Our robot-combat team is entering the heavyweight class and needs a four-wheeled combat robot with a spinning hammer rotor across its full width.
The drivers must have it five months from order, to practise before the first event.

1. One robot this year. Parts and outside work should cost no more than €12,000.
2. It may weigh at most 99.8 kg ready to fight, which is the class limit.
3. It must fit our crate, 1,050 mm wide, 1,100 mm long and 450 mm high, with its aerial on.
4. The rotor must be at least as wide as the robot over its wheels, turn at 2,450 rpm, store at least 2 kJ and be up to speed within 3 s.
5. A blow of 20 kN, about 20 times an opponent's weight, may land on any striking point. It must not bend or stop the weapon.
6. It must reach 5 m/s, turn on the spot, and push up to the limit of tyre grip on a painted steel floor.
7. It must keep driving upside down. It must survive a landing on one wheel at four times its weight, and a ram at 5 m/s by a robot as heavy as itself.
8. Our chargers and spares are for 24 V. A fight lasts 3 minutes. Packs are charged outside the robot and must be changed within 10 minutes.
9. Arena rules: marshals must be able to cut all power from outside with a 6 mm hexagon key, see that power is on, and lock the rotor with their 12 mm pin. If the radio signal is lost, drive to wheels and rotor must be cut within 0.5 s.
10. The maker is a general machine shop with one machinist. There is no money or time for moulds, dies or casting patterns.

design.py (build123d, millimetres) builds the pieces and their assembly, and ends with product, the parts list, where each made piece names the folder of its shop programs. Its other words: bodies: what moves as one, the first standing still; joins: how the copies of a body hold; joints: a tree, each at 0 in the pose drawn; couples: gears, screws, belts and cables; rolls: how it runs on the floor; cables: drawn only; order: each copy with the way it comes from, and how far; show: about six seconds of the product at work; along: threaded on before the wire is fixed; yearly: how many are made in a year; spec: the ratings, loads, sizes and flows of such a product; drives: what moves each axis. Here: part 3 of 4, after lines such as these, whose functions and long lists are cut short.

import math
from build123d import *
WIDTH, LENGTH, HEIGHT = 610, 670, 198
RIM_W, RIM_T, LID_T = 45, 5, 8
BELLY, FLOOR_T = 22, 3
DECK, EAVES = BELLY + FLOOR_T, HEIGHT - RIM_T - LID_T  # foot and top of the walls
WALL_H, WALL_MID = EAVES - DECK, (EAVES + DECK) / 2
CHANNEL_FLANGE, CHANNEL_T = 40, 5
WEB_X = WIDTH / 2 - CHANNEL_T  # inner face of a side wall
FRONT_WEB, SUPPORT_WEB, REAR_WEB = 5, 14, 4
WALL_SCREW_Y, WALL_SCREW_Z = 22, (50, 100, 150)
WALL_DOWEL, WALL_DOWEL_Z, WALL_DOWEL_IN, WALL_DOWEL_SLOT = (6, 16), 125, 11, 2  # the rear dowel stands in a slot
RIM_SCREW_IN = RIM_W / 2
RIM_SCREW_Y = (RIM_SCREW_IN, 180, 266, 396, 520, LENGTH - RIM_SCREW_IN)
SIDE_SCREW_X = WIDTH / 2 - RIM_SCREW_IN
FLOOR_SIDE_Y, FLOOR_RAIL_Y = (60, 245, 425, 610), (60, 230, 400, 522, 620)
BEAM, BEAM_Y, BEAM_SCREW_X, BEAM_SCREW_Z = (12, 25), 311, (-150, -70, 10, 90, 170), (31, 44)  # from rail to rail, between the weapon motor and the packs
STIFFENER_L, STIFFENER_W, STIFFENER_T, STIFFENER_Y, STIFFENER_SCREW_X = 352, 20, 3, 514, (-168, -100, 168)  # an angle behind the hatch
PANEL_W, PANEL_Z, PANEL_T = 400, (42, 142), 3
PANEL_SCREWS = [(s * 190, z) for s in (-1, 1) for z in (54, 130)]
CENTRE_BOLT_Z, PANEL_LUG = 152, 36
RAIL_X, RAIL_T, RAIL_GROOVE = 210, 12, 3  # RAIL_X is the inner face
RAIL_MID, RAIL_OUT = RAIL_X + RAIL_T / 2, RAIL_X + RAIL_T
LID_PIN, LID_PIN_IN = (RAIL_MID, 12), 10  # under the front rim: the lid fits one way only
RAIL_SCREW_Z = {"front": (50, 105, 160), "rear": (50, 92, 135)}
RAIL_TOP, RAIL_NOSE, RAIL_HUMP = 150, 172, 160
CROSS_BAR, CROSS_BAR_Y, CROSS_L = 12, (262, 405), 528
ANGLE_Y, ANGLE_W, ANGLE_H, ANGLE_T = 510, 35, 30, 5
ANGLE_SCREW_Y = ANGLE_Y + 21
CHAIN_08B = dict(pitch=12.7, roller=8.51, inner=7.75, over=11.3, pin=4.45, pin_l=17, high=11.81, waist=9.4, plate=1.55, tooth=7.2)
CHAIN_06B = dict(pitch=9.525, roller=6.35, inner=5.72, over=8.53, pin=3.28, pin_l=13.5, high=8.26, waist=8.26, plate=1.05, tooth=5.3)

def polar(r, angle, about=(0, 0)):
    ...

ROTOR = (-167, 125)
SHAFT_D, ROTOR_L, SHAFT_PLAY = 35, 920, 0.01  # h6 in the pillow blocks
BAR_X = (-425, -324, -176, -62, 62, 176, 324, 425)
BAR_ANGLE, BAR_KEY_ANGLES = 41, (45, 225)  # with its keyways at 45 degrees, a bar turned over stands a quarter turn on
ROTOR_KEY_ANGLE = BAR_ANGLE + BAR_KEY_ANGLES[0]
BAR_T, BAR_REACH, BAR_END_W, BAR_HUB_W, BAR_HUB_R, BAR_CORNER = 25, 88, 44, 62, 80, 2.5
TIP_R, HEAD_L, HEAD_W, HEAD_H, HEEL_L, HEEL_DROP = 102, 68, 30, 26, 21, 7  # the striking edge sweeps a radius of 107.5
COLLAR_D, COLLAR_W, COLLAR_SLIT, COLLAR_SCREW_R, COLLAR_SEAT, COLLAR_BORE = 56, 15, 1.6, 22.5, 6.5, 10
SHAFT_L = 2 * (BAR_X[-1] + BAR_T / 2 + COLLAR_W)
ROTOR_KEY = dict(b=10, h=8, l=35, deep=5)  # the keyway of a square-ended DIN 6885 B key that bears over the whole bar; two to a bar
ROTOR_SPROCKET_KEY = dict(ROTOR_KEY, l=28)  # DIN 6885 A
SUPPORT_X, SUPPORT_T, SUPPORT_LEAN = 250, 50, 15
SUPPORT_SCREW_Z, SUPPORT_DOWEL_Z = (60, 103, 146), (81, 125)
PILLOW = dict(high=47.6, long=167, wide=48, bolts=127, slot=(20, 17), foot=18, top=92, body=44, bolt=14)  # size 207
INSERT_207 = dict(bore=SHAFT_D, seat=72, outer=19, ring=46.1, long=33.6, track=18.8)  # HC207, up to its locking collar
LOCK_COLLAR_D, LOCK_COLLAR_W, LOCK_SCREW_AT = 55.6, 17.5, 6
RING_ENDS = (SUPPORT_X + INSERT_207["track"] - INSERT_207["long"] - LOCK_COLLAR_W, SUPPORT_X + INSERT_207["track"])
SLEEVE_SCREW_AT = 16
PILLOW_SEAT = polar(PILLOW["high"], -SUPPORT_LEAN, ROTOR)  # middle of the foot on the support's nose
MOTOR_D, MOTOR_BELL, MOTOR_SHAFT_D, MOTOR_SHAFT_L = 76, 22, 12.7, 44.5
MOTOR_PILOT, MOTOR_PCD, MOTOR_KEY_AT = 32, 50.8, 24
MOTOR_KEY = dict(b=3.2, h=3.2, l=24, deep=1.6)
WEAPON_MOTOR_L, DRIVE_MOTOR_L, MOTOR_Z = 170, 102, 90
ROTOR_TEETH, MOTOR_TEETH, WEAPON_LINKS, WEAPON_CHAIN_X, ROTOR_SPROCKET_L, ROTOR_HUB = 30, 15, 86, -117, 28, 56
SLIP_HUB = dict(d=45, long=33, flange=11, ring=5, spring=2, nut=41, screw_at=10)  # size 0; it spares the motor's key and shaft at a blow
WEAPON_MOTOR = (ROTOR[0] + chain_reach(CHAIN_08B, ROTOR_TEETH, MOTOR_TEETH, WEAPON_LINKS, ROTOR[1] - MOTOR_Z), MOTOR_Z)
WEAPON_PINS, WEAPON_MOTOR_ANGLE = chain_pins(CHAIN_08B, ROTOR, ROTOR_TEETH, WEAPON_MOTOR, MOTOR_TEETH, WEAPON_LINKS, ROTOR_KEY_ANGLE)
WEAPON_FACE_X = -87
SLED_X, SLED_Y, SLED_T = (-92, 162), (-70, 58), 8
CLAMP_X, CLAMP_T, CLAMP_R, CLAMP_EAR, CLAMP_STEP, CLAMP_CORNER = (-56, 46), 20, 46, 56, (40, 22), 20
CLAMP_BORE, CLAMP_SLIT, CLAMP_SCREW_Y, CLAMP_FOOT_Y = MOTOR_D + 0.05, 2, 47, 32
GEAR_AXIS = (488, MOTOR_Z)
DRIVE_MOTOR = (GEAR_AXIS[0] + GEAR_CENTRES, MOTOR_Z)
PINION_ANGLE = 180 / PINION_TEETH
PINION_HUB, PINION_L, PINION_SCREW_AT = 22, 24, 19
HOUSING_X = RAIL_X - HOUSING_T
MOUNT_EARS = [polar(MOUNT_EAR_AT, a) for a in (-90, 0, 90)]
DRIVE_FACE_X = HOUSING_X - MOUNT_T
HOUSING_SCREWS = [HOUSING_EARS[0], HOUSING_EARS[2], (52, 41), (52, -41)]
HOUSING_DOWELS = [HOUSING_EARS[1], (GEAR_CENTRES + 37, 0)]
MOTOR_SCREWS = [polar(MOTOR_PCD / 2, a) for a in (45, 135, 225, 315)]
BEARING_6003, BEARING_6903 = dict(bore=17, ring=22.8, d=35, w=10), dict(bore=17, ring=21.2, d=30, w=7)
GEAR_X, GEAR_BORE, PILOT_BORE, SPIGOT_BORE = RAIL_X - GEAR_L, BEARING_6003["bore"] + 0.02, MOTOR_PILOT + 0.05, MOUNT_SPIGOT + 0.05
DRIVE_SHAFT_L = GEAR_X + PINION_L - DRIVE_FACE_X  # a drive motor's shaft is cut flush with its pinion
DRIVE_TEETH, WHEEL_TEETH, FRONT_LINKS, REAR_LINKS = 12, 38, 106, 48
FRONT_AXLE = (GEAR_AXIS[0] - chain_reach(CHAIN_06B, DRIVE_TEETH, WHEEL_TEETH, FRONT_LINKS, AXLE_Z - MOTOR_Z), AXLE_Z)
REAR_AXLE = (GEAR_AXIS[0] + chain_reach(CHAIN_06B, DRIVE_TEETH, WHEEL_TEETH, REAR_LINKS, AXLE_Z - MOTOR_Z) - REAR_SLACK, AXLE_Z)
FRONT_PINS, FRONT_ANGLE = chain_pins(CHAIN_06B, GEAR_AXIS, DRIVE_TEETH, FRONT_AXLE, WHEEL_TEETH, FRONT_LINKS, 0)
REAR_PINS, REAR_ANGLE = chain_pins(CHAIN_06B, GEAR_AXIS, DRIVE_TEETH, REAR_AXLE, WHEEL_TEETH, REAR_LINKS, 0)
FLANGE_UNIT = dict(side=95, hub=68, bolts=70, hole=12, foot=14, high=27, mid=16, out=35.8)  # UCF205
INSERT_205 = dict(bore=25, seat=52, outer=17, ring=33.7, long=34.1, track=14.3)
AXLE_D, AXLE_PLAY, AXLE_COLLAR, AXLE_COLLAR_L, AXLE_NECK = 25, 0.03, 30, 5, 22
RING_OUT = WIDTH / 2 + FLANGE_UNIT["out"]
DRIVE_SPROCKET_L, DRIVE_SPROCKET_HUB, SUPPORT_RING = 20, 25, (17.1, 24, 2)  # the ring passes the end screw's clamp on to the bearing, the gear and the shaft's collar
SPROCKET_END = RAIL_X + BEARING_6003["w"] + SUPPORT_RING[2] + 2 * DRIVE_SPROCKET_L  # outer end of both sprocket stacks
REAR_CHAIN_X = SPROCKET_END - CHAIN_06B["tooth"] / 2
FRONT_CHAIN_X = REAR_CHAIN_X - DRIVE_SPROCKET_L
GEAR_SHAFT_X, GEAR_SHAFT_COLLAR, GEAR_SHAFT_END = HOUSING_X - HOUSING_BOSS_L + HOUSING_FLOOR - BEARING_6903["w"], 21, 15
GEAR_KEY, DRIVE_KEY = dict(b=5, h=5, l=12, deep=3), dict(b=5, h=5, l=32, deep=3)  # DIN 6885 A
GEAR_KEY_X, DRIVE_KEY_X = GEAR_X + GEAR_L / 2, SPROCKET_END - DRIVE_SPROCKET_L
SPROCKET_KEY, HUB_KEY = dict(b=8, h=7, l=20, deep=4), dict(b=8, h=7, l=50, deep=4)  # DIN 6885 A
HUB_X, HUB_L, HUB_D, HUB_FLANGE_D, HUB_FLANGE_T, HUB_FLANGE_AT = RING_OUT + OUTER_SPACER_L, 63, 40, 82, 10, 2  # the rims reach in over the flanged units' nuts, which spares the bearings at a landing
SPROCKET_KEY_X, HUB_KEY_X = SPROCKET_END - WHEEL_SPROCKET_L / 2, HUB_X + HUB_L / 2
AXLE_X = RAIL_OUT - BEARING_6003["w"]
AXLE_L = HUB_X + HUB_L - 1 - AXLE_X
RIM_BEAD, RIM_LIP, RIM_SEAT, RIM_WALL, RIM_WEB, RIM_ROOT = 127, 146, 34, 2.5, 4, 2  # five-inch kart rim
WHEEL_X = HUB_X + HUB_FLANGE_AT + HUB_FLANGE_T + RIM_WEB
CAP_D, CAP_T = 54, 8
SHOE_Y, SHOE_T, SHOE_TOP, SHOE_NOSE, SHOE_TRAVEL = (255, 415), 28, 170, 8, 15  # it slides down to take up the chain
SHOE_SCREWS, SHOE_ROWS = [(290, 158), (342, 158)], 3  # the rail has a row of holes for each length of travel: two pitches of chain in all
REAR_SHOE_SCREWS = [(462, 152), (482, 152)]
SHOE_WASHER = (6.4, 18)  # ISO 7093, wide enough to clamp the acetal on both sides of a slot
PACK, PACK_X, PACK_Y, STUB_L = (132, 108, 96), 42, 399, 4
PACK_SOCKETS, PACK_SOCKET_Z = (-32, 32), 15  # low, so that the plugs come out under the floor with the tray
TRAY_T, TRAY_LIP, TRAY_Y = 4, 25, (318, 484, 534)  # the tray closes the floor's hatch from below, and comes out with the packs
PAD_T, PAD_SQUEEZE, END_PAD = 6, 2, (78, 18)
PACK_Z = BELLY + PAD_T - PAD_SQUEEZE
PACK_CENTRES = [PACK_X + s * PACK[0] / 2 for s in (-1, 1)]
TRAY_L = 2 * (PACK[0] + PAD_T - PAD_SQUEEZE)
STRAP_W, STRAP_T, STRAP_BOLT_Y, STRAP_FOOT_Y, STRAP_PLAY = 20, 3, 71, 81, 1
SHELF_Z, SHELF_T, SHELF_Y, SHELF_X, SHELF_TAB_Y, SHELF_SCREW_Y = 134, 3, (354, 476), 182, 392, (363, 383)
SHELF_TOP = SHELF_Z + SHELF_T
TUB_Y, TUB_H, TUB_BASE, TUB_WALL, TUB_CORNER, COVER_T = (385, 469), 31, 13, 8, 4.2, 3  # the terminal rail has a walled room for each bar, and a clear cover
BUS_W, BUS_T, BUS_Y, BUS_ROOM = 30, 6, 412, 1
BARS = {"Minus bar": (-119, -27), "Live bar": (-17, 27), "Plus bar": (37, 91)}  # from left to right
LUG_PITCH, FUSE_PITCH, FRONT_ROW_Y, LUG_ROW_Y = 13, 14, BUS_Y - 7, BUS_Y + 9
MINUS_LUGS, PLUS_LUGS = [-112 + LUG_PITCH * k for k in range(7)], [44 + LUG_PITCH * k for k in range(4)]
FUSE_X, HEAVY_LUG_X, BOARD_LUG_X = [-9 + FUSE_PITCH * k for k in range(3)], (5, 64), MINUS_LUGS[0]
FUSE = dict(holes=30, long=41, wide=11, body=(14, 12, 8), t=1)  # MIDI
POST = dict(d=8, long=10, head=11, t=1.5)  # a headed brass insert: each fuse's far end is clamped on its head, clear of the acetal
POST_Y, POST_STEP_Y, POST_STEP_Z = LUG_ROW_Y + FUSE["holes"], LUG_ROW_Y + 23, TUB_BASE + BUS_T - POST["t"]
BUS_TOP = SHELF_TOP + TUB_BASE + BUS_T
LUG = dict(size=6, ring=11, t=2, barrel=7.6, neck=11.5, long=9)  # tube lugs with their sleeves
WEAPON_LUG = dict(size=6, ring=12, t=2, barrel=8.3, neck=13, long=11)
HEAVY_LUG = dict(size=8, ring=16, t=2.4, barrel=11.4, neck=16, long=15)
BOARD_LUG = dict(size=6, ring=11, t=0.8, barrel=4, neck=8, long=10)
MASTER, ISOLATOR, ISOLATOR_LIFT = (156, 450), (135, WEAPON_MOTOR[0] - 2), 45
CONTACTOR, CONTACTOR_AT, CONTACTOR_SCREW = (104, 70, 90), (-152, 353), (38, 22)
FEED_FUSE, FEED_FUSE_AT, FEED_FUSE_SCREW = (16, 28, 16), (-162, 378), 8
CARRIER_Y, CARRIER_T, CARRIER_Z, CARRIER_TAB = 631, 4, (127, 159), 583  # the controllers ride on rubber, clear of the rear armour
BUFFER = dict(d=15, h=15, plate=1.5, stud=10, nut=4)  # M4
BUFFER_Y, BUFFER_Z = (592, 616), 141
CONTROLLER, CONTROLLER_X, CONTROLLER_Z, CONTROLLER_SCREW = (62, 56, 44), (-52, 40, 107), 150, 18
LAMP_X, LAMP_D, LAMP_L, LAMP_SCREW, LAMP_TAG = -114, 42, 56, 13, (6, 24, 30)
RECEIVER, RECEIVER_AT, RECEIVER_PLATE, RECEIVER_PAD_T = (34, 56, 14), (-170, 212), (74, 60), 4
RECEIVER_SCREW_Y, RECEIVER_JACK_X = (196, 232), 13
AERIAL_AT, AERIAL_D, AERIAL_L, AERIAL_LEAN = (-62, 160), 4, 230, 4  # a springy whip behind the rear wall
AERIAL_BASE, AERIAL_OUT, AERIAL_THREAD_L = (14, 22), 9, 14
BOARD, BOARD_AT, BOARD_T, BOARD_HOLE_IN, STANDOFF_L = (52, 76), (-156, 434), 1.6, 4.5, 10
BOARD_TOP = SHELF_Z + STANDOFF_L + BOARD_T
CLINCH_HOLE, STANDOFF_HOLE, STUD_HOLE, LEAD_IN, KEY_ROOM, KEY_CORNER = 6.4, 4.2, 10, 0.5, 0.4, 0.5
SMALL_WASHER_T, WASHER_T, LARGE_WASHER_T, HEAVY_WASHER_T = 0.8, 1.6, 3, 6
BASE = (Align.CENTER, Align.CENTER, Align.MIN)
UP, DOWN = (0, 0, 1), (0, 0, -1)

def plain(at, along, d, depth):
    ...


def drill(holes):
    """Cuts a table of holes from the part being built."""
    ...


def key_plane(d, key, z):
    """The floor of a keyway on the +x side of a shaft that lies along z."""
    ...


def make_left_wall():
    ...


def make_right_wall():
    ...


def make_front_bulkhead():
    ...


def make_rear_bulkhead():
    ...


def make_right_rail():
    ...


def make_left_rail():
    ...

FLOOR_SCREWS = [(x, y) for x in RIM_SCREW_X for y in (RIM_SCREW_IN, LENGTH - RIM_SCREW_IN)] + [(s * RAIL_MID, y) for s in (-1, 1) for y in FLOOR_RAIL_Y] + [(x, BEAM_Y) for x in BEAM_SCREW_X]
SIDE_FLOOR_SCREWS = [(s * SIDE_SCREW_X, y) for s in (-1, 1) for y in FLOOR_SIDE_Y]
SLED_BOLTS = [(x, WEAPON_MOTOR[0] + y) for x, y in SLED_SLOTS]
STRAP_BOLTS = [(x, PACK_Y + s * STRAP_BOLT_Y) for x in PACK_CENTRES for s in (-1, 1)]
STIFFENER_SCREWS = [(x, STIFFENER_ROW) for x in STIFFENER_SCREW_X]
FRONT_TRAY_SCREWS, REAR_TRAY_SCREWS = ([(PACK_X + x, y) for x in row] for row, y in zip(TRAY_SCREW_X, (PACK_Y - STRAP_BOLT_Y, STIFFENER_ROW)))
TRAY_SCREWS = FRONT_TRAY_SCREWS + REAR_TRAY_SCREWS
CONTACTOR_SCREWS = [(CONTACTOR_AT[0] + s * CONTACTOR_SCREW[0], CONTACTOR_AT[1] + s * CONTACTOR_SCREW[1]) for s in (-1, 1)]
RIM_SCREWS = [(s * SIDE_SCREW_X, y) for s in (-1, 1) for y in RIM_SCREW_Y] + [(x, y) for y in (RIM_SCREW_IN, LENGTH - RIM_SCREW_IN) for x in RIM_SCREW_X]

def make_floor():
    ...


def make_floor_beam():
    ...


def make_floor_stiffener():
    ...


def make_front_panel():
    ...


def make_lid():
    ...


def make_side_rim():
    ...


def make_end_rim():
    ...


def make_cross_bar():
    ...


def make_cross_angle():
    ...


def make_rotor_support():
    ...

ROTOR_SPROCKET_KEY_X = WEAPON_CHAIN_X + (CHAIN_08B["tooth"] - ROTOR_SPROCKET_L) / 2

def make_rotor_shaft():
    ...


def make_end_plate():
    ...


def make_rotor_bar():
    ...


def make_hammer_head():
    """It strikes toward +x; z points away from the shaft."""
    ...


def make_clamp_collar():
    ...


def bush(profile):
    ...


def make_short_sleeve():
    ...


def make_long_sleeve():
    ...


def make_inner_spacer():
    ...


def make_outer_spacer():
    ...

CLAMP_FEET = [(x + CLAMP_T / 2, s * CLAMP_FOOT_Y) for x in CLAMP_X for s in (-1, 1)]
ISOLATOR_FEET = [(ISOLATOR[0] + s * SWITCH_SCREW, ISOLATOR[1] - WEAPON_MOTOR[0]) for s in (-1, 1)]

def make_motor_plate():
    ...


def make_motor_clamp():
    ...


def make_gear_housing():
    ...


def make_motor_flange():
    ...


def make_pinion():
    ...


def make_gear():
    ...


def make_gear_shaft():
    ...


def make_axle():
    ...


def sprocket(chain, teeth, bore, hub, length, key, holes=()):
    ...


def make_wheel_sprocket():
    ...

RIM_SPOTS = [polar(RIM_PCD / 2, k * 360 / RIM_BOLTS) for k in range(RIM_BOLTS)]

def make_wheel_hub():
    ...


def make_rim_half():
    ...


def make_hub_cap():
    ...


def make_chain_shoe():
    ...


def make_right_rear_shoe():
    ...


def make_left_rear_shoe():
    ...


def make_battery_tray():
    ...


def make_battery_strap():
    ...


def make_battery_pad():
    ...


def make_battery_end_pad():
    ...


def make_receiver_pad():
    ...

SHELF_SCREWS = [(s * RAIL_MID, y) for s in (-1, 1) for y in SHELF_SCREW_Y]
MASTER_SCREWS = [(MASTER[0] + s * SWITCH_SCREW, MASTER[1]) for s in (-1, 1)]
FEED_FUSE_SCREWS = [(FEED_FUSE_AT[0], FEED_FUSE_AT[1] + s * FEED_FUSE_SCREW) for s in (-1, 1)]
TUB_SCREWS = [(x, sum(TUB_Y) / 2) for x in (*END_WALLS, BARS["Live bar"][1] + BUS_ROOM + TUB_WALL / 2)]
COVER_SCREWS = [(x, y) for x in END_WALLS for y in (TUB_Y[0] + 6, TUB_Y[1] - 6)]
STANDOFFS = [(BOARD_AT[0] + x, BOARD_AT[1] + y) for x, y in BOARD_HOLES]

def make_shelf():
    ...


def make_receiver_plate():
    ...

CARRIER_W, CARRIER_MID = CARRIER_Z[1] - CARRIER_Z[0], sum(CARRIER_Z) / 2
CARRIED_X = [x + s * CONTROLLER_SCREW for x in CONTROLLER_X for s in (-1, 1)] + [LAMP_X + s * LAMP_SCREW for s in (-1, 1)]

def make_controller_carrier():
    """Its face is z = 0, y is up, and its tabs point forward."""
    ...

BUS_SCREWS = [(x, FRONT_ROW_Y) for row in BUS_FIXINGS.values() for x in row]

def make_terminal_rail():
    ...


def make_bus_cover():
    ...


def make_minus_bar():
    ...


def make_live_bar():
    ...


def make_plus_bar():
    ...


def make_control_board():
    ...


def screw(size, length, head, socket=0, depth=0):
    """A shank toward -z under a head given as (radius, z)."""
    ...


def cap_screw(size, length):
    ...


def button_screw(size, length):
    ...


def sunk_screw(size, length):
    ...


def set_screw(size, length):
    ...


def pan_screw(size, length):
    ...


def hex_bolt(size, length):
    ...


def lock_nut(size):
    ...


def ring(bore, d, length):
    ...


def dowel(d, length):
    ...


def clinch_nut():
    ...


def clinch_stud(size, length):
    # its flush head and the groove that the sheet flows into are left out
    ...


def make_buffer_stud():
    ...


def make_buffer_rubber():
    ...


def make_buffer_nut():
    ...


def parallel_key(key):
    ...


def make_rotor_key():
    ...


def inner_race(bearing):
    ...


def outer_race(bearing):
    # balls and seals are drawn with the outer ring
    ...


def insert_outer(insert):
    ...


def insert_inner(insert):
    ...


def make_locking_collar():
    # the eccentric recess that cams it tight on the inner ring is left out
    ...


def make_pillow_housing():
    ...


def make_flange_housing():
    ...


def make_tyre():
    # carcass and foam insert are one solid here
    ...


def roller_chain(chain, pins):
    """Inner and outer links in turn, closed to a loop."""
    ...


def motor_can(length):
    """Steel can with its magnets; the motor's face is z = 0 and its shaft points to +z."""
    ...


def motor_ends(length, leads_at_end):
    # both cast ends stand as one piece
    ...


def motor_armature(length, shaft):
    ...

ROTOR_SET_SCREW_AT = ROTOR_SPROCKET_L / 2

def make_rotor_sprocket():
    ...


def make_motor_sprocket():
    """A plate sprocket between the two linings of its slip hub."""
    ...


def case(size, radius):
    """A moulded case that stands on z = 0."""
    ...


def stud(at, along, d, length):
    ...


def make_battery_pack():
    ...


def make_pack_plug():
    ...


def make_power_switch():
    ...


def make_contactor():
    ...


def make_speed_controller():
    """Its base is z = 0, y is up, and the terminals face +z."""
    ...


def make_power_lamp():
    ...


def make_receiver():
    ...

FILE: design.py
def make_aerial():
    """Its elbow lies on z = 0 with the thread toward -z; the whip points along +x."""
    d, high = AERIAL_BASE
    with BuildPart() as aerial:
        add(screw(8, AERIAL_THREAD_L, [(4, 0), (d / 2, 0), (d / 2, AERIAL_OUT + 4), (d / 2 - 2, AERIAL_OUT + 6)]))
        stud((0, 0, AERIAL_OUT), (1, 0, 0), 8, high)
        stud((0, 0, AERIAL_OUT), (1, 0, 0), AERIAL_D, AERIAL_L)
        with Locations((AERIAL_L, 0, AERIAL_OUT)):
            Sphere(0.7 * AERIAL_D)
    return aerial.part


def make_fuse_post():
    body, head, under, foot = POST["d"] / 2, POST["head"] / 2, -POST["t"], -POST["t"] - POST["long"]  # without its knurl
    return bush([(3, foot), (body, foot), (body, under), (head, under), (head, 0), (3, 0)])


def make_branch_fuse():
    """It lies along +x from its first hole."""
    with BuildPart() as fuse:
        with BuildSketch():
            with Locations((FUSE["holes"] / 2, 0)):
                RectangleRounded(FUSE["long"], FUSE["wide"], 2)
            with Locations((0, 0), (FUSE["holes"], 0)):
                Circle(6.4 / 2, mode=Mode.SUBTRACT)
        extrude(amount=FUSE["t"])
        with Locations((FUSE["holes"] / 2, 0, FUSE["t"] / 2)):
            Box(*FUSE["body"])
    return fuse.part


def make_feed_fuse():
    with BuildPart() as holder:
        case(FEED_FUSE, 3)
        with Locations((0, -3, FEED_FUSE[2])):
            Box(4, 11, 4, align=BASE)  # the blade fuse
        stud((0, -FEED_FUSE[1] / 2, FEED_FUSE[2] / 2), (0, -1, 0), 6, 2)
        stud((0, FEED_FUSE[1] / 2 - 5, FEED_FUSE[2]), UP, 4, 2)
        drill([plain((0, s * FEED_FUSE_SCREW, 0), UP, 5, 12) for s in (-1, 1)])
    return holder.part


def cable_lug(lug):
    """The cable leaves along +x."""
    r, rise = lug["barrel"] / 2, lug["ring"] / 2 + 1
    with BuildPart() as part:
        with BuildSketch():
            Circle(lug["ring"] / 2)
            Rectangle(rise, lug["ring"], align=(Align.MIN, Align.CENTER))
            Circle(lug["size"] / 2 + 0.2, mode=Mode.SUBTRACT)
        extrude(amount=lug["t"])
        with BuildSketch(Plane.YZ.offset(rise)):
            with Locations((0, lug["t"] / 2)):
                RectangleRounded(lug["ring"], lug["t"], 0.2 * lug["t"])
        with BuildSketch(Plane.YZ.offset(lug["neck"])):
            with Locations((0, r)):
                RectangleRounded(2 * r, 2 * r, r - 0.1)
        loft()  # the flat palm opens into the tube
        stud((lug["neck"], 0, r), (1, 0, 0), 2 * r - 0.05, lug["long"])
    return part.part


# ---------------------------------------------------------------- where each copy stands
SIDES = (-1, 1)
WHEELS = [(s, axle, angle) for s in SIDES for axle, angle in ((FRONT_AXLE, FRONT_ANGLE), (REAR_AXLE, REAR_ANGLE))]


def aim(at, z, x=None):
    return Plane(origin=at, z_dir=z, x_dir=x).location


def axial(x, centre, way=1, angle=0):
    """On an axis across the robot: z along way, x at that angle up from the robot's y."""
    return aim((x, *centre), (way, 0, 0), (0, *polar(1, angle)))


def on_wheels(x, way=1):
    return [axial(s * x, axle, s * way, angle) for s, axle, angle in WHEELS]


def on_gears(x, centre=GEAR_AXIS, way=1, angle=0):
    return [axial(s * x, centre, s * way, angle) for s in SIDES]


def each(places, *offsets):
    return [place * offset for place in places for offset in offsets]


def from_above(spots, z):
    return [Pos(x, y, z) for x, y in spots]


def from_below(spots, z):
    return [aim((x, y, z), DOWN) for x, y in spots]


def key_place(d, key):
    return key_plane(d, key, 0).location


FORWARD, BACK = (0, -1, 0), (0, 1, 0)
BAR_ANGLES = [BAR_ANGLE + 90 * (k % 2 == 0) for k in range(len(BAR_X))]
COLLARS = [axial(x + s * (BAR_T + COLLAR_W) / 2, ROTOR, 1, 5 + 25 * (k % 2) + 40 * s) for k, x in enumerate(BAR_X) for s in SIDES]
PILLOWS = [aim((s * SUPPORT_X, *PILLOW_SEAT), (0, *polar(-1, -SUPPORT_LEAN)), (0, *polar(1, 90 - SUPPORT_LEAN))) for s in SIDES]
PILLOW_WASHERS = each(PILLOWS, *[Pos(s * PILLOW["bolts"] / 2, 0, PILLOW["foot"]) for s in SIDES])
ROTOR_SPROCKET = axial(WEAPON_CHAIN_X, ROTOR, -1, ROTOR_KEY_ANGLE)
MOTOR_SPROCKET = axial(WEAPON_CHAIN_X, WEAPON_MOTOR, 1, WEAPON_MOTOR_ANGLE)
FLANGES = [axial(s * WIDTH / 2, axle, s) for s, axle, _ in WHEELS]
FLANGE_CORNERS = [(i * FLANGE_UNIT["bolts"] / 2, j * FLANGE_UNIT["bolts"] / 2) for i in SIDES for j in SIDES]
FLIP = Rot(180, 0, 0)
WEAPON_ARMATURE = axial(WEAPON_FACE_X, WEAPON_MOTOR, -1, WEAPON_MOTOR_ANGLE)
DRIVE_ARMATURES = on_gears(DRIVE_FACE_X, DRIVE_MOTOR, angle=PINION_ANGLE)
PINIONS = on_gears(GEAR_X, DRIVE_MOTOR, angle=PINION_ANGLE)
SLED_TOP = DECK + SLED_T
LOCK_COLLARS = [axial(s * RING_ENDS[0], ROTOR, s, 150 + 20 * s) for s in SIDES]
LONG_SLEEVES = [axial(s * RING_ENDS[1], ROTOR, s, 150 + 10 * s) for s in SIDES]
SHAFT_R = (SHAFT_D - SHAFT_PLAY) / 2
BUFFERS = [axial(s * RAIL_X, (y, BUFFER_Z), -s) for s in SIDES for y in BUFFER_Y]
AERIAL = aim((AERIAL_AT[0], LENGTH, AERIAL_AT[1]), BACK, (-math.sin(math.radians(AERIAL_LEAN)), 0, math.cos(math.radians(AERIAL_LEAN))))
TUB_TOP, POST_TOP = SHELF_TOP + TUB_H, BUS_TOP + FUSE["t"]
FUSES = [Location((x, LUG_ROW_Y, BUS_TOP), (0, 0, 90)) for x in FUSE_X]
LUGS = [Location((x, LUG_ROW_Y, BUS_TOP), (0, 0, 90)) for x in MINUS_LUGS[:-1] + PLUS_LUGS] + [Location((x, POST_Y, POST_TOP), (0, 0, 90)) for x in FUSE_X[:-1]]
WEAPON_LUGS = [Location(at, (0, 0, 90)) for at in ((MINUS_LUGS[-1], LUG_ROW_Y, BUS_TOP), (FUSE_X[-1], POST_Y, POST_TOP))]
HEAVY_LUGS = [Location((x, FRONT_ROW_Y, BUS_TOP), (0, 0, -90)) for x in HEAVY_LUG_X]
BOARD_LUGS = [Location((BOARD_LUG_X, FRONT_ROW_Y, BUS_TOP), (0, 0, -90))]
TERMINAL_WASHERS = [place * Pos(0, 0, kind["t"]) for places, kind in ((LUGS, LUG), (WEAPON_LUGS, WEAPON_LUG), (BOARD_LUGS, BOARD_LUG), (FUSES, FUSE)) for place in places]
PACK_PLUGS = [(centre + x, PACK_Y + PACK[1] / 2 + STUB_L, PACK_Z + PACK_SOCKET_Z) for centre in PACK_CENTRES for x in PACK_SOCKETS]

PLACES = {
    "Left wall": [aim((-WIDTH / 2, 0, WALL_MID), (1, 0, 0), BACK)],
    "Right wall": [aim((WIDTH / 2, 0, WALL_MID), (-1, 0, 0), BACK)],
    "Front bulkhead": [aim((0, 0, 0), BACK, (-1, 0, 0))],
    "Rear bulkhead": [aim((0, LENGTH, 0), FORWARD, (1, 0, 0))],
    "Left rail": [axial(-RAIL_X, (0, 0))],
    "Right rail": [axial(RAIL_X, (0, 0))],
    "Floor": [Pos(0, 0, BELLY)],
    "Floor beam": [Pos(0, BEAM_Y, DECK)],
    "Beam screw, thread lock": [axial(s * RAIL_OUT, (BEAM_Y, z), s) for s in SIDES for z in BEAM_SCREW_Z],
    "Floor stiffener": [Pos(0, STIFFENER_Y, DECK)],
    "Stiffener nut": from_above(STIFFENER_SCREWS + REAR_TRAY_SCREWS, DECK + STIFFENER_T),
    "Stiffener screw": from_below(STIFFENER_SCREWS, BELLY),
    "Wall dowel": [axial(s * (WEB_X - WALL_DOWEL_IN), (y, WALL_DOWEL_Z), s) for y in (WALL_SCREW_Y, LENGTH - WALL_SCREW_Y) for s in SIDES],
    "Lid pin": [Pos(*LID_PIN, EAVES - LID_PIN_IN)],
    "Front panel": [aim((0, 0, 0), FORWARD, (1, 0, 0))],
    "Lid": [Pos(0, 0, EAVES)],
    "Side rim": [Location((s * SIDE_SCREW_X, 0, HEIGHT - RIM_T), (0, 0, 90)) for s in SIDES],
    "End rim": from_above([(0, RIM_SCREW_IN), (0, LENGTH - RIM_SCREW_IN)], HEIGHT - RIM_T),
    "Cross bar": from_above([(0, y) for y in CROSS_BAR_Y], EAVES - CROSS_BAR / 2),
    "Cross angle": [aim((0, ANGLE_Y, EAVES), DOWN, (-1, 0, 0))],
    "Rim screw": from_above(RIM_SCREWS, HEIGHT),
    "Cross screw": from_above([(s * RAIL_MID, y) for y in (*CROSS_BAR_Y, ANGLE_SCREW_Y) for s in SIDES], EAVES),
    "Clinch nut": [p for s in SIDES for p in from_below([(s * SIDE_SCREW_X, y) for y in RIM_SCREW_Y[1:-1]], EAVES - CHANNEL_T) + from_above([(s * SIDE_SCREW_X, y) for y in FLOOR_SIDE_Y], DECK + CHANNEL_T)],
    "Floor screw, thread lock": from_below(FLOOR_SCREWS, BELLY),
    "Side floor screw": from_below(SIDE_FLOOR_SCREWS, BELLY),
    "Wall screw, thread lock": [aim((s * WIDTH / 2, y, z), (s, 0, 0)) for s in SIDES for y in (WALL_SCREW_Y, LENGTH - WALL_SCREW_Y) for z in WALL_SCREW_Z],
    "Rail screw": [aim((s * RAIL_MID, y, z), way) for end, y, way in (("front", 0, FORWARD), ("rear", LENGTH, BACK)) for s in SIDES for z in RAIL_SCREW_Z[end]],
    "Panel screw": [aim((x, -PANEL_T, z), FORWARD) for x, z in PANEL_SCREWS],
    "Panel nut": [aim((x, FRONT_WEB, z), BACK) for x, z in PANEL_SCREWS],
    "Centre washer": [aim((0, -PANEL_T, CENTRE_BOLT_Z), FORWARD)],
    "Centre bolt, thread lock": [aim((0, -PANEL_T - LARGE_WASHER_T, CENTRE_BOLT_Z), FORWARD)],
    "Rotor support": [axial(s * SUPPORT_X - SUPPORT_T / 2, (0, 0)) for s in SIDES],
    "Support screw": [aim((s * SUPPORT_X, SUPPORT_WEB, z), BACK) for s in SIDES for z in SUPPORT_SCREW_Z],
    "Support dowel": [aim((s * SUPPORT_X, SUPPORT_WEB - 2, z), FORWARD) for s in SIDES for z in SUPPORT_DOWEL_Z],
    "Pillow block housing": PILLOWS,
    "Pillow block outer ring": [axial(s * SUPPORT_X, ROTOR) for s in SIDES],
    "Pillow block inner ring": [axial(s * RING_ENDS[1], ROTOR, -s) for s in SIDES],
    "Pillow block collar": LOCK_COLLARS,
    "Pillow set screw": each(LOCK_COLLARS, aim((SHAFT_R + 10, 0, LOCK_SCREW_AT), (1, 0, 0))),
    "Pillow washer": PILLOW_WASHERS,
    "Pillow bolt": each(PILLOW_WASHERS, Pos(0, 0, HEAVY_WASHER_T)),
    "Rotor shaft": [axial(0, ROTOR, 1, ROTOR_KEY_ANGLE)],
    "Rotor bar": [axial(x, ROTOR, 1 if a == BAR_ANGLE else -1, a) for x, a in zip(BAR_X, BAR_ANGLES)],
    "Hammer head": [aim((x, *polar(TIP_R - HEAD_H, b, ROTOR)), (0, *polar(1, b)), (0, *polar(1, b - 90))) for x, a in zip(BAR_X, BAR_ANGLES) for b in (a, a + 180)],
    "Rotor key": [axial(x, ROTOR, 1, BAR_ANGLE + a) * key_place(SHAFT_D, ROTOR_KEY) for x in BAR_X for a in BAR_KEY_ANGLES],
    "End plate": [axial(s * SHAFT_L / 2, ROTOR, s) for s in SIDES],
    "End screw, thread lock": [axial(s * ROTOR_L / 2, ROTOR, s) for s in SIDES],

    "Rotor sprocket key": [axial(ROTOR_SPROCKET_KEY_X, ROTOR, 1, ROTOR_KEY_ANGLE) * key_place(SHAFT_D, ROTOR_SPROCKET_KEY)],
    "Clamp collar": COLLARS,
    "Collar screw": each(COLLARS, aim((COLLAR_SCREW_R, COLLAR_SEAT, 0), BACK)),
    "Short sleeve": [axial(s * RING_ENDS[0], ROTOR, -s) for s in SIDES],
    "Long sleeve": LONG_SLEEVES,
    "Sleeve set screw": each(LONG_SLEEVES, aim((SHAFT_R + 8, 0, SLEEVE_SCREW_AT), (1, 0, 0))),
    "Rotor sprocket": [ROTOR_SPROCKET],
    "Rotor set screw": [ROTOR_SPROCKET * aim((-SHAFT_R - 10, 0, ROTOR_SET_SCREW_AT), (-1, 0, 0))],
    "Motor sprocket": [MOTOR_SPROCKET],
    "Motor set screw": [MOTOR_SPROCKET * aim((-MOTOR_SHAFT_D / 2 - 10, 0, SLIP_HUB["screw_at"]), (-1, 0, 0))],
    "Weapon chain": [axial(WEAPON_CHAIN_X, (0, 0))],
    "Weapon motor": [axial(WEAPON_FACE_X, WEAPON_MOTOR, -1, 90)],
    "Weapon armature": [WEAPON_ARMATURE],
    "Motor key": each([*DRIVE_ARMATURES, WEAPON_ARMATURE], key_plane(MOTOR_SHAFT_D, MOTOR_KEY, MOTOR_KEY_AT).location),
    "Motor plate": [Pos(0, WEAPON_MOTOR[0], DECK)],
    "Motor clamp": [axial(x, WEAPON_MOTOR) for x in CLAMP_X],
    "Clamp screw": from_above([(x + CLAMP_T / 2, WEAPON_MOTOR[0] + CLAMP_SCREW_Y) for x in CLAMP_X], MOTOR_Z + CLAMP_STEP[1]),
    "Clamp foot screw": from_below([(x, WEAPON_MOTOR[0] + y) for x, y in CLAMP_FEET], DECK),
    "Plate bolt": from_below(SLED_BOLTS, BELLY),
    "Plate washer": from_above(SLED_BOLTS, SLED_TOP),
    "Plate nut": from_above(SLED_BOLTS, SLED_TOP + WASHER_T),
    "Gear housing": on_gears(HOUSING_X),
    "Housing screw": each(on_gears(RAIL_OUT), *[Pos(*p) for p in HOUSING_SCREWS]),
    "Housing dowel": each(on_gears(RAIL_X - 8), *[Pos(*p) for p in HOUSING_DOWELS]),
    "Motor flange": on_gears(DRIVE_FACE_X, DRIVE_MOTOR),
    "Motor flange screw, thread lock": each(on_gears(DRIVE_FACE_X, DRIVE_MOTOR), *[Pos(*p) * FLIP for p in MOUNT_EARS]),
    "Drive motor": on_gears(DRIVE_FACE_X, DRIVE_MOTOR, angle=180),
    "Drive armature": DRIVE_ARMATURES,
    "Motor screw": each(on_gears(HOUSING_X, DRIVE_MOTOR), *[Pos(*p) for p in MOTOR_SCREWS]),
    "Pinion": PINIONS,
    "Pinion set screw": each(PINIONS, aim((-MOTOR_SHAFT_D / 2 - 4, 0, PINION_SCREW_AT), (-1, 0, 0))),
    "Gear": on_gears(GEAR_X),
    "Gear shaft": on_gears(GEAR_SHAFT_X),
    "Gear key": each(on_gears(GEAR_KEY_X), key_place(BEARING_6003["bore"], GEAR_KEY)),
    "Drive key": each(on_gears(DRIVE_KEY_X), key_place(GEAR_SHAFT_END, DRIVE_KEY)),
    "Housing bearing": on_gears(GEAR_SHAFT_X),
    "Gear bearing": on_gears(RAIL_X),
    "Support ring": on_gears(RAIL_X + BEARING_6003["w"]),
    "Drive sprocket": [axial(s * x, GEAR_AXIS, -s) for s in SIDES for x in (FRONT_CHAIN_X, REAR_CHAIN_X)],
    "Shaft washer": on_gears(SPROCKET_END),
    "Shaft screw, thread lock": on_gears(SPROCKET_END + LARGE_WASHER_T),
    "Front chain": [axial(s * FRONT_CHAIN_X, (0, 0)) for s in SIDES],
    "Rear chain": [axial(s * REAR_CHAIN_X, (0, 0)) for s in SIDES],
    "Chain shoe": [axial(x, (0, 0)) for x in (-RAIL_OUT - SHOE_T, RAIL_OUT)],
    "Left rear shoe": [axial(-RAIL_OUT, (0, 0))],
    "Right rear shoe": [axial(RAIL_OUT, (0, 0))],
    "Shoe washer": [axial(s * (RAIL_OUT + SHOE_T), p, s) for s in SIDES for p in SHOE_SCREWS + REAR_SHOE_SCREWS],
    "Shoe screw": [axial(s * (RAIL_OUT + SHOE_T + WASHER_T), p, s) for s in SIDES for p in SHOE_SCREWS + REAR_SHOE_SCREWS],
    "Axle": on_wheels(AXLE_X),
    "Axle bearing": on_wheels(AXLE_X),
    "Wheel sprocket": [axial(s * FRONT_CHAIN_X, axle, s, a) if axle is FRONT_AXLE else axial(s * REAR_CHAIN_X, axle, -s, a) for s, axle, a in WHEELS],
    "Sprocket key": each(on_wheels(SPROCKET_KEY_X), key_place(AXLE_D, SPROCKET_KEY)),
    "Hub key": each(on_wheels(HUB_KEY_X), key_place(AXLE_D, HUB_KEY)),
    "Inner spacer": on_wheels(SPROCKET_END),
    "Outer spacer": on_wheels(RING_OUT),
    "Flange unit housing": FLANGES,
    "Flange unit outer ring": each(FLANGES, Pos(0, 0, FLANGE_UNIT["mid"])),
    "Flange unit inner ring": on_wheels(RING_OUT - INSERT_205["long"]),
    "Flange stud": each(FLANGES, *[Pos(*p, -CHANNEL_T) for p in FLANGE_CORNERS]),
    "Flange nut": each(FLANGES, *[Pos(*p, FLANGE_UNIT["foot"]) for p in FLANGE_CORNERS]),
    "Wheel hub": on_wheels(HUB_X),
    "Rim half": each(on_wheels(WHEEL_X), FLIP, Location()),
    "Tyre": on_wheels(WHEEL_X),
    "Wheel screw": each(on_wheels(WHEEL_X + RIM_WEB), *[Pos(*p) for p in RIM_SPOTS]),
    "Hub cap": on_wheels(HUB_X + HUB_L),
    "Cap screw, thread lock": on_wheels(HUB_X + HUB_L + CAP_T),
    "Battery tray": [Pos(PACK_X, PACK_Y, BELLY)],
    "Battery pad": [Pos(PACK_X, PACK_Y, BELLY)],
    "Battery end pad": [aim((PACK_X + s * TRAY_L / 2, PACK_Y, BELLY + TRAY_LIP - END_PAD[1] / 2), (-s, 0, 0), BACK) for s in SIDES],
    "Battery pack": [Pos(x, PACK_Y, PACK_Z) for x in PACK_CENTRES],
    "Pack plug": [aim(at, BACK, (1, 0, 0)) for at in PACK_PLUGS],
    "Battery strap": [Location((x, PACK_Y, BELLY), (0, 0, 90)) for x in PACK_CENTRES],
    "Strap bolt": from_below(STRAP_BOLTS, BELLY - TRAY_T),
    "Strap nut": from_above(STRAP_BOLTS, BELLY + STRAP_T),
    "Tray screw": from_below(TRAY_SCREWS, BELLY - TRAY_T),
    "Tray nut": from_above(FRONT_TRAY_SCREWS, DECK),
    "Shelf": [Pos(0, 0, SHELF_Z)],
    "Shelf screw, thread lock": from_above(SHELF_SCREWS, SHELF_TOP),
    "Terminal rail": [Pos(0, 0, SHELF_TOP)],
    "Terminal rail screw": from_below(TUB_SCREWS, SHELF_Z),
    **{name: [Pos(0, BUS_Y, BUS_TOP - BUS_T / 2)] for name in BARS},
    "Bus bar screw": from_above(BUS_SCREWS, BUS_TOP),
    "Fuse post": from_above([(x, POST_Y) for x in FUSE_X], BUS_TOP),
    "Drive fuse": FUSES[:-1],
    "Weapon fuse": FUSES[-1:],
    "Ring terminal": LUGS,
    "Weapon lug": WEAPON_LUGS,
    "Heavy lug": HEAVY_LUGS,
    "Board lug": BOARD_LUGS,
    "Terminal washer": TERMINAL_WASHERS,
    "Terminal screw": each(TERMINAL_WASHERS, Pos(0, 0, WASHER_T)),
    "Heavy terminal washer": each(HEAVY_LUGS, Pos(0, 0, HEAVY_LUG["t"])),
    "Heavy terminal screw": each(HEAVY_LUGS, Pos(0, 0, HEAVY_LUG["t"] + WASHER_T)),
    "Bus cover": [Pos(0, 0, TUB_TOP)],
    "Cover screw": from_above(COVER_SCREWS, TUB_TOP + COVER_T),
    "Feed fuse": [Pos(*FEED_FUSE_AT, SHELF_TOP)],
    "Feed fuse screw": from_below(FEED_FUSE_SCREWS, SHELF_Z),
    "Master switch": [Pos(*MASTER, SHELF_TOP)],
    "Master switch screw": from_below(MASTER_SCREWS, SHELF_Z),
    "Weapon switch": [Location((*ISOLATOR, SLED_TOP + ISOLATOR_LIFT), (0, 0, 180))],
    "Switch spacer": from_above([(x, WEAPON_MOTOR[0] + y) for x, y in ISOLATOR_FEET], SLED_TOP),
    "Weapon switch screw": from_below([(x, WEAPON_MOTOR[0] + y) for x, y in ISOLATOR_FEET], DECK),
    "Contactor": [Pos(*CONTACTOR_AT, DECK)],
    "Contactor screw": from_below(CONTACTOR_SCREWS, BELLY),
    **{f"Buffer {part}": BUFFERS for part in ("stud", "rubber", "nut")},
    "Controller carrier": [aim((0, CARRIER_Y, CARRIER_MID), FORWARD, (1, 0, 0))],
    "Buffer screw, thread lock": each(BUFFERS, Pos(0, 0, BUFFER["h"] + CARRIER_T + SMALL_WASHER_T)),
    "Buffer washer": each(BUFFERS, Pos(0, 0, BUFFER["h"] + CARRIER_T)),
    "Speed controller": [aim((x, CARRIER_Y, CONTROLLER_Z), FORWARD, (1, 0, 0)) for x in CONTROLLER_X],
    "Power lamp": [aim((LAMP_X, CARRIER_Y, CONTROLLER_Z), FORWARD, (1, 0, 0))],
    "Controller screw": [aim((x, CARRIER_Y + CARRIER_T, CONTROLLER_Z), BACK) for x in CARRIED_X],
    "Aerial": [AERIAL],
    "Aerial nut": [AERIAL * Pos(0, 0, -REAR_WEB) * FLIP],
    "Receiver plate": [Pos(0, 0, RAIL_TOP)],
    "Receiver plate screw, thread lock": from_above([(-RAIL_MID, y) for y in RECEIVER_SCREW_Y], RAIL_TOP + SHELF_T),
    "Receiver pad": [Pos(*RECEIVER_AT, RAIL_TOP + SHELF_T)],
    "Radio receiver": [Pos(*RECEIVER_AT, RAIL_TOP + SHELF_T + RECEIVER_PAD_T)],
    "Control board": [Pos(*BOARD_AT, BOARD_TOP - BOARD_T)],
    "Board standoff": from_above(STANDOFFS, SHELF_Z),
    "Board screw": from_above(STANDOFFS, BOARD_TOP),
}
PLACES.update({f"{name} motor ends": PLACES[f"{name} motor"] for name in ("Weapon", "Drive")})
PLACES.update({f"{name} bearing inner ring": PLACES[f"{name} bearing"] for name in ("Housing", "Gear", "Axle")})


def placed(name, shape):
    return [place * shape for place in PLACES[name]]


if __name__ == "__main__":
    assembly = Compound(children=[
        *placed("Left wall", make_left_wall()),  # Left wall
        *placed("Right wall", make_right_wall()),  # Right wall
        *placed("Front bulkhead", make_front_bulkhead()),  # Front bulkhead
        *placed("Rear bulkhead", make_rear_bulkhead()),  # Rear bulkhead
        *placed("Left rail", make_left_rail()),  # Left rail
        *placed("Right rail", make_right_rail()),  # Right rail
        *placed("Floor", make_floor()),  # Floor
        *placed("Floor beam", make_floor_beam()),  # Floor beam
        *placed("Beam screw, thread lock", cap_screw(5, 25)),  # Beam screw, thread lock
        *placed("Floor stiffener", make_floor_stiffener()),  # Floor stiffener
        *placed("Stiffener nut", clinch_nut()),  # Stiffener nut
        *placed("Stiffener screw", button_screw(5, 12)),  # Stiffener screw
        *placed("Front panel", make_front_panel()),  # Front panel
        *placed("Lid", make_lid()),  # Lid
        *placed("Lid pin", dowel(5, 16)),  # Lid pin
        *placed("Side rim", make_side_rim()),  # Side rim
        *placed("End rim", make_end_rim()),  # End rim
        *placed("Cross bar", make_cross_bar()),  # Cross bar
        *placed("Cross angle", make_cross_angle()),  # Cross angle
        *placed("Rim screw", sunk_screw(5, 25)),  # Rim screw
        *placed("Cross screw", sunk_screw(5, 20)),  # Cross screw
        *placed("Clinch nut", clinch_nut()),  # Clinch nut
        *placed("Floor screw, thread lock", button_screw(5, 12)),  # Floor screw, thread lock
        *placed("Side floor screw", button_screw(5, 12)),  # Side floor screw
        *placed("Wall screw, thread lock", button_screw(8, 20)),  # Wall screw, thread lock
        *placed("Wall dowel", dowel(*WALL_DOWEL)),  # Wall dowel
        *placed("Rail screw", button_screw(6, 40)),  # Rail screw
        *placed("Panel screw", button_screw(5, 16)),  # Panel screw
        *placed("Panel nut", lock_nut(5)),  # Panel nut
        *placed("Centre washer", ring(13, 37, LARGE_WASHER_T)),  # Centre washer
        *placed("Centre bolt, thread lock", hex_bolt(12, 30)),  # Centre bolt, thread lock
        *placed("Rotor support", make_rotor_support()),  # Rotor support
        *placed("Support screw", cap_screw(10, 35)),  # Support screw
        *placed("Support dowel", dowel(8, 24)),  # Support dowel
        *placed("Pillow block housing", make_pillow_housing()),  # Pillow block housing
        *placed("Pillow block outer ring", insert_outer(INSERT_207)),  # Pillow block outer ring
        *placed("Pillow block inner ring", insert_inner(INSERT_207)),  # Pillow block inner ring
        *placed("Pillow block collar", make_locking_collar()),  # Pillow block collar
        *placed("Pillow set screw", set_screw(8, 10)),  # Pillow set screw
        *placed("Pillow washer", ring(15, 36, HEAVY_WASHER_T)),  # Pillow washer
        *placed("Pillow bolt", hex_bolt(PILLOW["bolt"], 50)),  # Pillow bolt
        *placed("Rotor shaft", make_rotor_shaft()),  # Rotor shaft
        *placed("Rotor bar", make_rotor_bar()),  # Rotor bar
        *placed("Hammer head", make_hammer_head()),  # Hammer head
        *placed("Rotor key", make_rotor_key()),  # Rotor key
        *placed("Rotor sprocket key", parallel_key(ROTOR_SPROCKET_KEY)),  # Rotor sprocket key
        *placed("Clamp collar", make_clamp_collar()),  # Clamp collar
        *placed("Collar screw", cap_screw(5, 16)),  # Collar screw
        *placed("End plate", make_end_plate()),  # End plate
        *placed("End screw, thread lock", sunk_screw(10, 25)),  # End screw, thread lock
        *placed("Short sleeve", make_short_sleeve()),  # Short sleeve
        *placed("Long sleeve", make_long_sleeve()),  # Long sleeve
        *placed("Sleeve set screw", set_screw(6, 8)),  # Sleeve set screw
        *placed("Rotor sprocket", make_rotor_sprocket()),  # Rotor sprocket
        *placed("Rotor set screw", set_screw(6, 10)),  # Rotor set screw
        *placed("Motor sprocket", make_motor_sprocket()),  # Motor sprocket
        *placed("Motor set screw", set_screw(4, 10)),  # Motor set screw
        *placed("Weapon chain", roller_chain(CHAIN_08B, WEAPON_PINS)),  # Weapon chain
        *placed("Weapon motor", motor_can(WEAPON_MOTOR_L)),  # Weapon motor
        *placed("Weapon motor ends", motor_ends(WEAPON_MOTOR_L, leads_at_end=False)),  # Weapon motor ends
        *placed("Weapon armature", motor_armature(WEAPON_MOTOR_L, MOTOR_SHAFT_L)),  # Weapon armature
        *placed("Motor key", parallel_key(MOTOR_KEY)),  # Motor key
        *placed("Motor plate", make_motor_plate()),  # Motor plate
        *placed("Motor clamp", make_motor_clamp()),  # Motor clamp
        *placed("Clamp screw", cap_screw(6, 35)),  # Clamp screw
        *placed("Clamp foot screw", sunk_screw(6, 20)),  # Clamp foot screw
        *placed("Plate bolt", button_screw(8, 25)),  # Plate bolt
        *placed("Plate washer", ring(8.4, 16, WASHER_T)),  # Plate washer
        *placed("Plate nut", lock_nut(8)),  # Plate nut
        *placed("Gear housing", make_gear_housing()),  # Gear housing
        *placed("Housing screw", cap_screw(5, 25)),  # Housing screw
        *placed("Housing dowel", dowel(5, 16)),  # Housing dowel
        *placed("Drive motor", motor_can(DRIVE_MOTOR_L)),  # Drive motor
        *placed("Drive motor ends", motor_ends(DRIVE_MOTOR_L, leads_at_end=True)),  # Drive motor ends
        *placed("Drive armature", motor_armature(DRIVE_MOTOR_L, DRIVE_SHAFT_L)),  # Drive armature
        *placed("Motor screw", sunk_screw(5, 16)),  # Motor screw
        *placed("Motor flange", make_motor_flange()),  # Motor flange
        *placed("Motor flange screw, thread lock", cap_screw(5, 16)),  # Motor flange screw, thread lock
        *placed("Pinion", make_pinion()),  # Pinion
        *placed("Pinion set screw", set_screw(4, 4)),  # Pinion set screw
        *placed("Gear", make_gear()),  # Gear
        *placed("Gear shaft", make_gear_shaft()),  # Gear shaft
        *placed("Gear key", parallel_key(GEAR_KEY)),  # Gear key
        *placed("Drive key", parallel_key(DRIVE_KEY)),  # Drive key
        *placed("Housing bearing", outer_race(BEARING_6903)),  # Housing bearing
        *placed("Housing bearing inner ring", inner_race(BEARING_6903)),  # Housing bearing inner ring
        *placed("Gear bearing", outer_race(BEARING_6003)),  # Gear bearing
        *placed("Gear bearing inner ring", inner_race(BEARING_6003)),  # Gear bearing inner ring
        *placed("Support ring", ring(*SUPPORT_RING)),  # Support ring
        *placed("Drive sprocket", sprocket(CHAIN_06B, DRIVE_TEETH, GEAR_SHAFT_END, DRIVE_SPROCKET_HUB, DRIVE_SPROCKET_L, DRIVE_KEY)),  # Drive sprocket
        *placed("Shaft washer", ring(5.3, 20, LARGE_WASHER_T)),  # Shaft washer
        *placed("Shaft screw, thread lock", button_screw(5, 12)),  # Shaft screw, thread lock
        *placed("Front chain", roller_chain(CHAIN_06B, FRONT_PINS)),  # Front chain
        *placed("Rear chain", roller_chain(CHAIN_06B, REAR_PINS)),  # Rear chain
        *placed("Chain shoe", make_chain_shoe()),  # Chain shoe
        *placed("Left rear shoe", make_left_rear_shoe()),  # Left rear shoe
        *placed("Right rear shoe", make_right_rear_shoe()),  # Right rear shoe
        *placed("Shoe washer", ring(*SHOE_WASHER, WASHER_T)),  # Shoe washer
        *placed("Shoe screw", hex_bolt(6, 40)),  # Shoe screw
        *placed("Axle", make_axle()),  # Axle
        *placed("Axle bearing", outer_race(BEARING_6003)),  # Axle bearing
        *placed("Axle bearing inner ring", inner_race(BEARING_6003)),  # Axle bearing inner ring
        *placed("Wheel sprocket", make_wheel_sprocket()),  # Wheel sprocket
        *placed("Sprocket key", parallel_key(SPROCKET_KEY)),  # Sprocket key
        *placed("Hub key", parallel_key(HUB_KEY)),  # Hub key
        *placed("Inner spacer", make_inner_spacer()),  # Inner spacer
        *placed("Outer spacer", make_outer_spacer()),  # Outer spacer
        *placed("Flange unit housing", make_flange_housing()),  # Flange unit housing
        *placed("Flange unit outer ring", insert_outer(INSERT_205)),  # Flange unit outer ring
        *placed("Flange unit inner ring", insert_inner(INSERT_205)),  # Flange unit inner ring
        *placed("Flange stud", clinch_stud(10, 35)),  # Flange stud
        *placed("Flange nut", lock_nut(10)),  # Flange nut
        *placed("Wheel hub", make_wheel_hub()),  # Wheel hub
        *placed("Rim half", make_rim_half()),  # Rim half
        *placed("Tyre", make_tyre()),  # Tyre
        *placed("Wheel screw", cap_screw(6, 16)),  # Wheel screw
        *placed("Hub cap", make_hub_cap()),  # Hub cap
        *placed("Cap screw, thread lock", sunk_screw(8, 25)),  # Cap screw, thread lock
        *placed("Battery tray", make_battery_tray()),  # Battery tray
        *placed("Battery pad", make_battery_pad()),  # Battery pad
        *placed("Battery end pad", make_battery_end_pad()),  # Battery end pad
        *placed("Battery pack", make_battery_pack()),  # Battery pack
        *placed("Pack plug", make_pack_plug()),  # Pack plug
        *placed("Battery strap", make_battery_strap()),  # Battery strap
        *placed("Strap bolt", sunk_screw(5, 16)),  # Strap bolt
        *placed("Strap nut", lock_nut(5)),  # Strap nut
        *placed("Tray screw", sunk_screw(5, 14)),  # Tray screw
        *placed("Tray nut", clinch_nut()),  # Tray nut
        *placed("Shelf", make_shelf()),  # Shelf
        *placed("Shelf screw, thread lock", button_screw(5, 12)),  # Shelf screw, thread lock
        *placed("Terminal rail", make_terminal_rail()),  # Terminal rail
        *placed("Terminal rail screw", button_screw(5, 16)),  # Terminal rail screw
        *placed("Plus bar", make_plus_bar()),  # Plus bar
        *placed("Live bar", make_live_bar()),  # Live bar
        *placed("Minus bar", make_minus_bar()),  # Minus bar
        *placed("Bus bar screw", sunk_screw(5, 14)),  # Bus bar screw
        *placed("Fuse post", make_fuse_post()),  # Fuse post
        *placed("Drive fuse", make_branch_fuse()),  # Drive fuse
        *placed("Weapon fuse", make_branch_fuse()),  # Weapon fuse
        *placed("Ring terminal", cable_lug(LUG)),  # Ring terminal
        *placed("Weapon lug", cable_lug(WEAPON_LUG)),  # Weapon lug
        *placed("Board lug", cable_lug(BOARD_LUG)),  # Board lug
        *placed("Heavy lug", cable_lug(HEAVY_LUG)),  # Heavy lug
        *placed("Terminal washer", ring(6.4, 12, WASHER_T)),  # Terminal washer
        *placed("Terminal screw", button_screw(6, 12)),  # Terminal screw
        *placed("Heavy terminal washer", ring(8.4, 16, WASHER_T)),  # Heavy terminal washer
        *placed("Heavy terminal screw", button_screw(8, 12)),  # Heavy terminal screw
        *placed("Bus cover", make_bus_cover()),  # Bus cover
        *placed("Cover screw", button_screw(4, 12)),  # Cover screw
        *placed("Feed fuse", make_feed_fuse()),  # Feed fuse
        *placed("Feed fuse screw", button_screw(5, 12)),  # Feed fuse screw
        *placed("Master switch", make_power_switch()),  # Master switch
        *placed("Master switch screw", button_screw(5, 12)),  # Master switch screw
        *placed("Weapon switch", make_power_switch()),  # Weapon switch
        *placed("Switch spacer", ring(5.3, 10, ISOLATOR_LIFT)),  # Switch spacer
        *placed("Weapon switch screw", sunk_screw(5, 60)),  # Weapon switch screw
        *placed("Contactor", make_contactor()),  # Contactor
        *placed("Contactor screw", button_screw(5, 12)),  # Contactor screw
        *placed("Buffer stud", make_buffer_stud()),  # Buffer stud
        *placed("Buffer rubber", make_buffer_rubber()),  # Buffer rubber
        *placed("Buffer nut", make_buffer_nut()),  # Buffer nut
        *placed("Controller carrier", make_controller_carrier()),  # Controller carrier
        *placed("Buffer washer", ring(4.3, 9, SMALL_WASHER_T)),  # Buffer washer
        *placed("Buffer screw, thread lock", button_screw(4, 8)),  # Buffer screw, thread lock
        *placed("Speed controller", make_speed_controller()),  # Speed controller
        *placed("Power lamp", make_power_lamp()),  # Power lamp
        *placed("Controller screw", button_screw(5, 12)),  # Controller screw
        *placed("Receiver plate", make_receiver_plate()),  # Receiver plate
        *placed("Receiver plate screw, thread lock", button_screw(5, 12)),  # Receiver plate screw, thread lock
        *placed("Receiver pad", make_receiver_pad()),  # Receiver pad
        *placed("Radio receiver", make_receiver()),  # Radio receiver
        *placed("Aerial", make_aerial()),  # Aerial
        *placed("Aerial nut", lock_nut(8)),  # Aerial nut
        *placed("Control board", make_control_board()),  # Control board
        *placed("Board standoff", ring(3, STANDOFF_HOLE, STANDOFF_L)),  # Board standoff
        *placed("Board screw", pan_screw(3, 6)),  # Board screw
    ])


# ---------------------------------------------------------------- the product
def copies(name, share=0, shares=1):
    """The names of all copies of a piece, or of one equal share of them."""
    count = len(PLACES[name]) // shares
    return [f"{name}-{share * count + k + 1}" for k in range(count)]


def one(name, k=0):
    return f"{name}-{k + 1}"


def put(names, way=None, travel=60):
    """Steps for these copies: from that way, or else each from its own +z, as a screw comes."""
    steps = {}
    for name in names:
        piece, _, number = name.rpartition("-")
        own = way or tuple(round(v, 4) + 0 for v in Plane(PLACES[piece][int(number) - 1]).z_dir)
        steps.setdefault(own, []).append(name)
    return [{"put": group, "from": list(own), "travel": travel} for own, group in steps.items()]


def fit(*names, share=0, shares=1, way=None, travel=60):
    return [step for name in names for step in put(copies(name, share, shares), way, travel)]


def slide(names, way, travel):
    return [{"put": [name], "from": list(way), "travel": travel} for name in names]


def unit(names, way, travel):
    """The parts of one bought unit go in together."""
    return [{"put": names, "from": list(way), "travel": travel}]


def group(name, first, *steps):
    return [{"group": name, "steps": [{"put": first}, *(step for several in steps for step in several)]}]


def bearing(name, k):
    return [one(name, k), one(name + " inner ring", k)]


def insert_unit(name, k):
    return [one(name + part, k) for part in (" housing", " outer ring", " inner ring")]


def motor(name, k=0):
    return [one(name + part, k) for part in (" motor", " motor ends", " armature")]


def chain(name, k=0):
    return [{"put": [one(name, k)], "in_place": "threaded"}]  # closed by its connecting link


def rotor_half(s):
    """From the middle of the shaft outward."""
    way, steps = (s, 0, 0), []
    for turn, k in enumerate(range(4, 8) if s > 0 else range(3, -1, -1)):
        inner, outer = (2 * k, 2 * k + 1)[::s]
        if turn == 1 and s < 0:
            steps += fit("Rotor sprocket key") + slide(["Rotor sprocket-1"], way, SHAFT_L / 2) + fit("Rotor set screw")
        if turn == 2:
            near, far = one("Short sleeve", s > 0), one("Long sleeve", s > 0)
            steps += slide([near], way, SHAFT_L / 2) + unit(insert_unit("Pillow block", s > 0) + [one("Pillow block collar", s > 0)], way, SHAFT_L / 2) + slide([far], way, SHAFT_L / 2)
            steps += put([one("Pillow set screw", s > 0), one("Sleeve set screw", s > 0)])
        steps += slide([one("Clamp collar", inner)], way, SHAFT_L / 2) + put([one("Collar screw", inner)]) + fit("Rotor key", share=k, shares=len(BAR_X))
        steps += slide([f"@bar {k + 1}", one("Clamp collar", outer)], way, SHAFT_L / 2) + put([one("Collar screw", outer)])
    return steps + put([one("End plate", s > 0)]) + put([one("End screw, thread lock", s > 0)])


def drive_groups(k, name):
    out, inward, half = (SIDES[k], 0, 0), (-SIDES[k], 0, 0), dict(share=k, shares=2)
    return (group(f"{name} gear shaft", [one("Gear shaft", k)], fit("Gear key", **half), slide([one("Gear", k)], out, 90), unit(bearing("Housing bearing", k), inward, 20))
            + group(f"{name} gearbox", [one("Gear housing", k)], slide([f"@{name} gear shaft"], out, 60), fit("Housing dowel", **half))
            + group(f"{name} motor", [one("Motor flange", k)], unit(motor("Drive", k), inward, 60), fit("Motor screw", **half), put([one("Motor key", k)], travel=6), slide([one("Pinion", k)], out, 50),
                    fit("Pinion set screw", **half))
            + group(f"{name} drive", [f"{name.title()} rail-1"], unit(bearing("Gear bearing", k), inward, 20), *[unit(bearing("Axle bearing", 2 * k + i), out, 20) for i in (0, 1)],
                    slide([f"@{name} gearbox"], inward, 70), fit("Housing screw", "Support ring", **half), fit("Drive key", travel=10, **half), slide(copies("Drive sprocket", k, 2), out, 60),
                    fit("Shaft washer", "Shaft screw, thread lock", **half), slide([f"@{name} motor"], inward, 50), fit("Motor flange screw, thread lock", travel=120, **half),
                    *[unit([one(f"Buffer {part}", 2 * k + i) for part in ("stud", "rubber", "nut")], inward, 30) for i in (0, 1)])
            + group(f"{name} wall", [f"{name.title()} wall-1"], fit("Clinch nut", travel=10, **half), fit("Flange stud", way=inward, **half)))

def wheel_groups(k):
    out, own = (WHEELS[k][0], 0, 0), dict(share=k, shares=4)
    inner, outer = copies("Rim half", k, 4)
    return (group(f"axle {k + 1}", [one("Axle", k)], fit("Sprocket key", **own), slide([one("Wheel sprocket", k), one("Inner spacer", k)], out, AXLE_L))
            + group(f"wheel {k + 1}", [one("Wheel hub", k)], slide([inner, one("Tyre", k), outer], out, 120), fit("Wheel screw", **own)))


def side_steps(k, name):
    out, half = (SIDES[k], 0, 0), dict(share=k, shares=2)
    # The flanged units find their place on the axles, with the wall already dowelled and screwed, and only then are their nuts tightened.
    return (slide([f"@{name} wall"], out, 200) + fit("Wall screw, thread lock", **half) + [step for i in (0, 1) for step in unit(insert_unit("Flange unit", 2 * k + i), out, 150)]
            + fit("Flange nut", **half) + fit("Outer spacer", travel=120, **half) + fit("Hub key", **half)
            + slide([f"@wheel {2 * k + i}" for i in (1, 2)], out, 120) + fit("Hub cap", "Cap screw, thread lock", **half))


SIDE_NAMES, WHEEL_NAMES = ("left", "right"), ("left front wheel", "left rear wheel", "right front wheel", "right rear wheel")
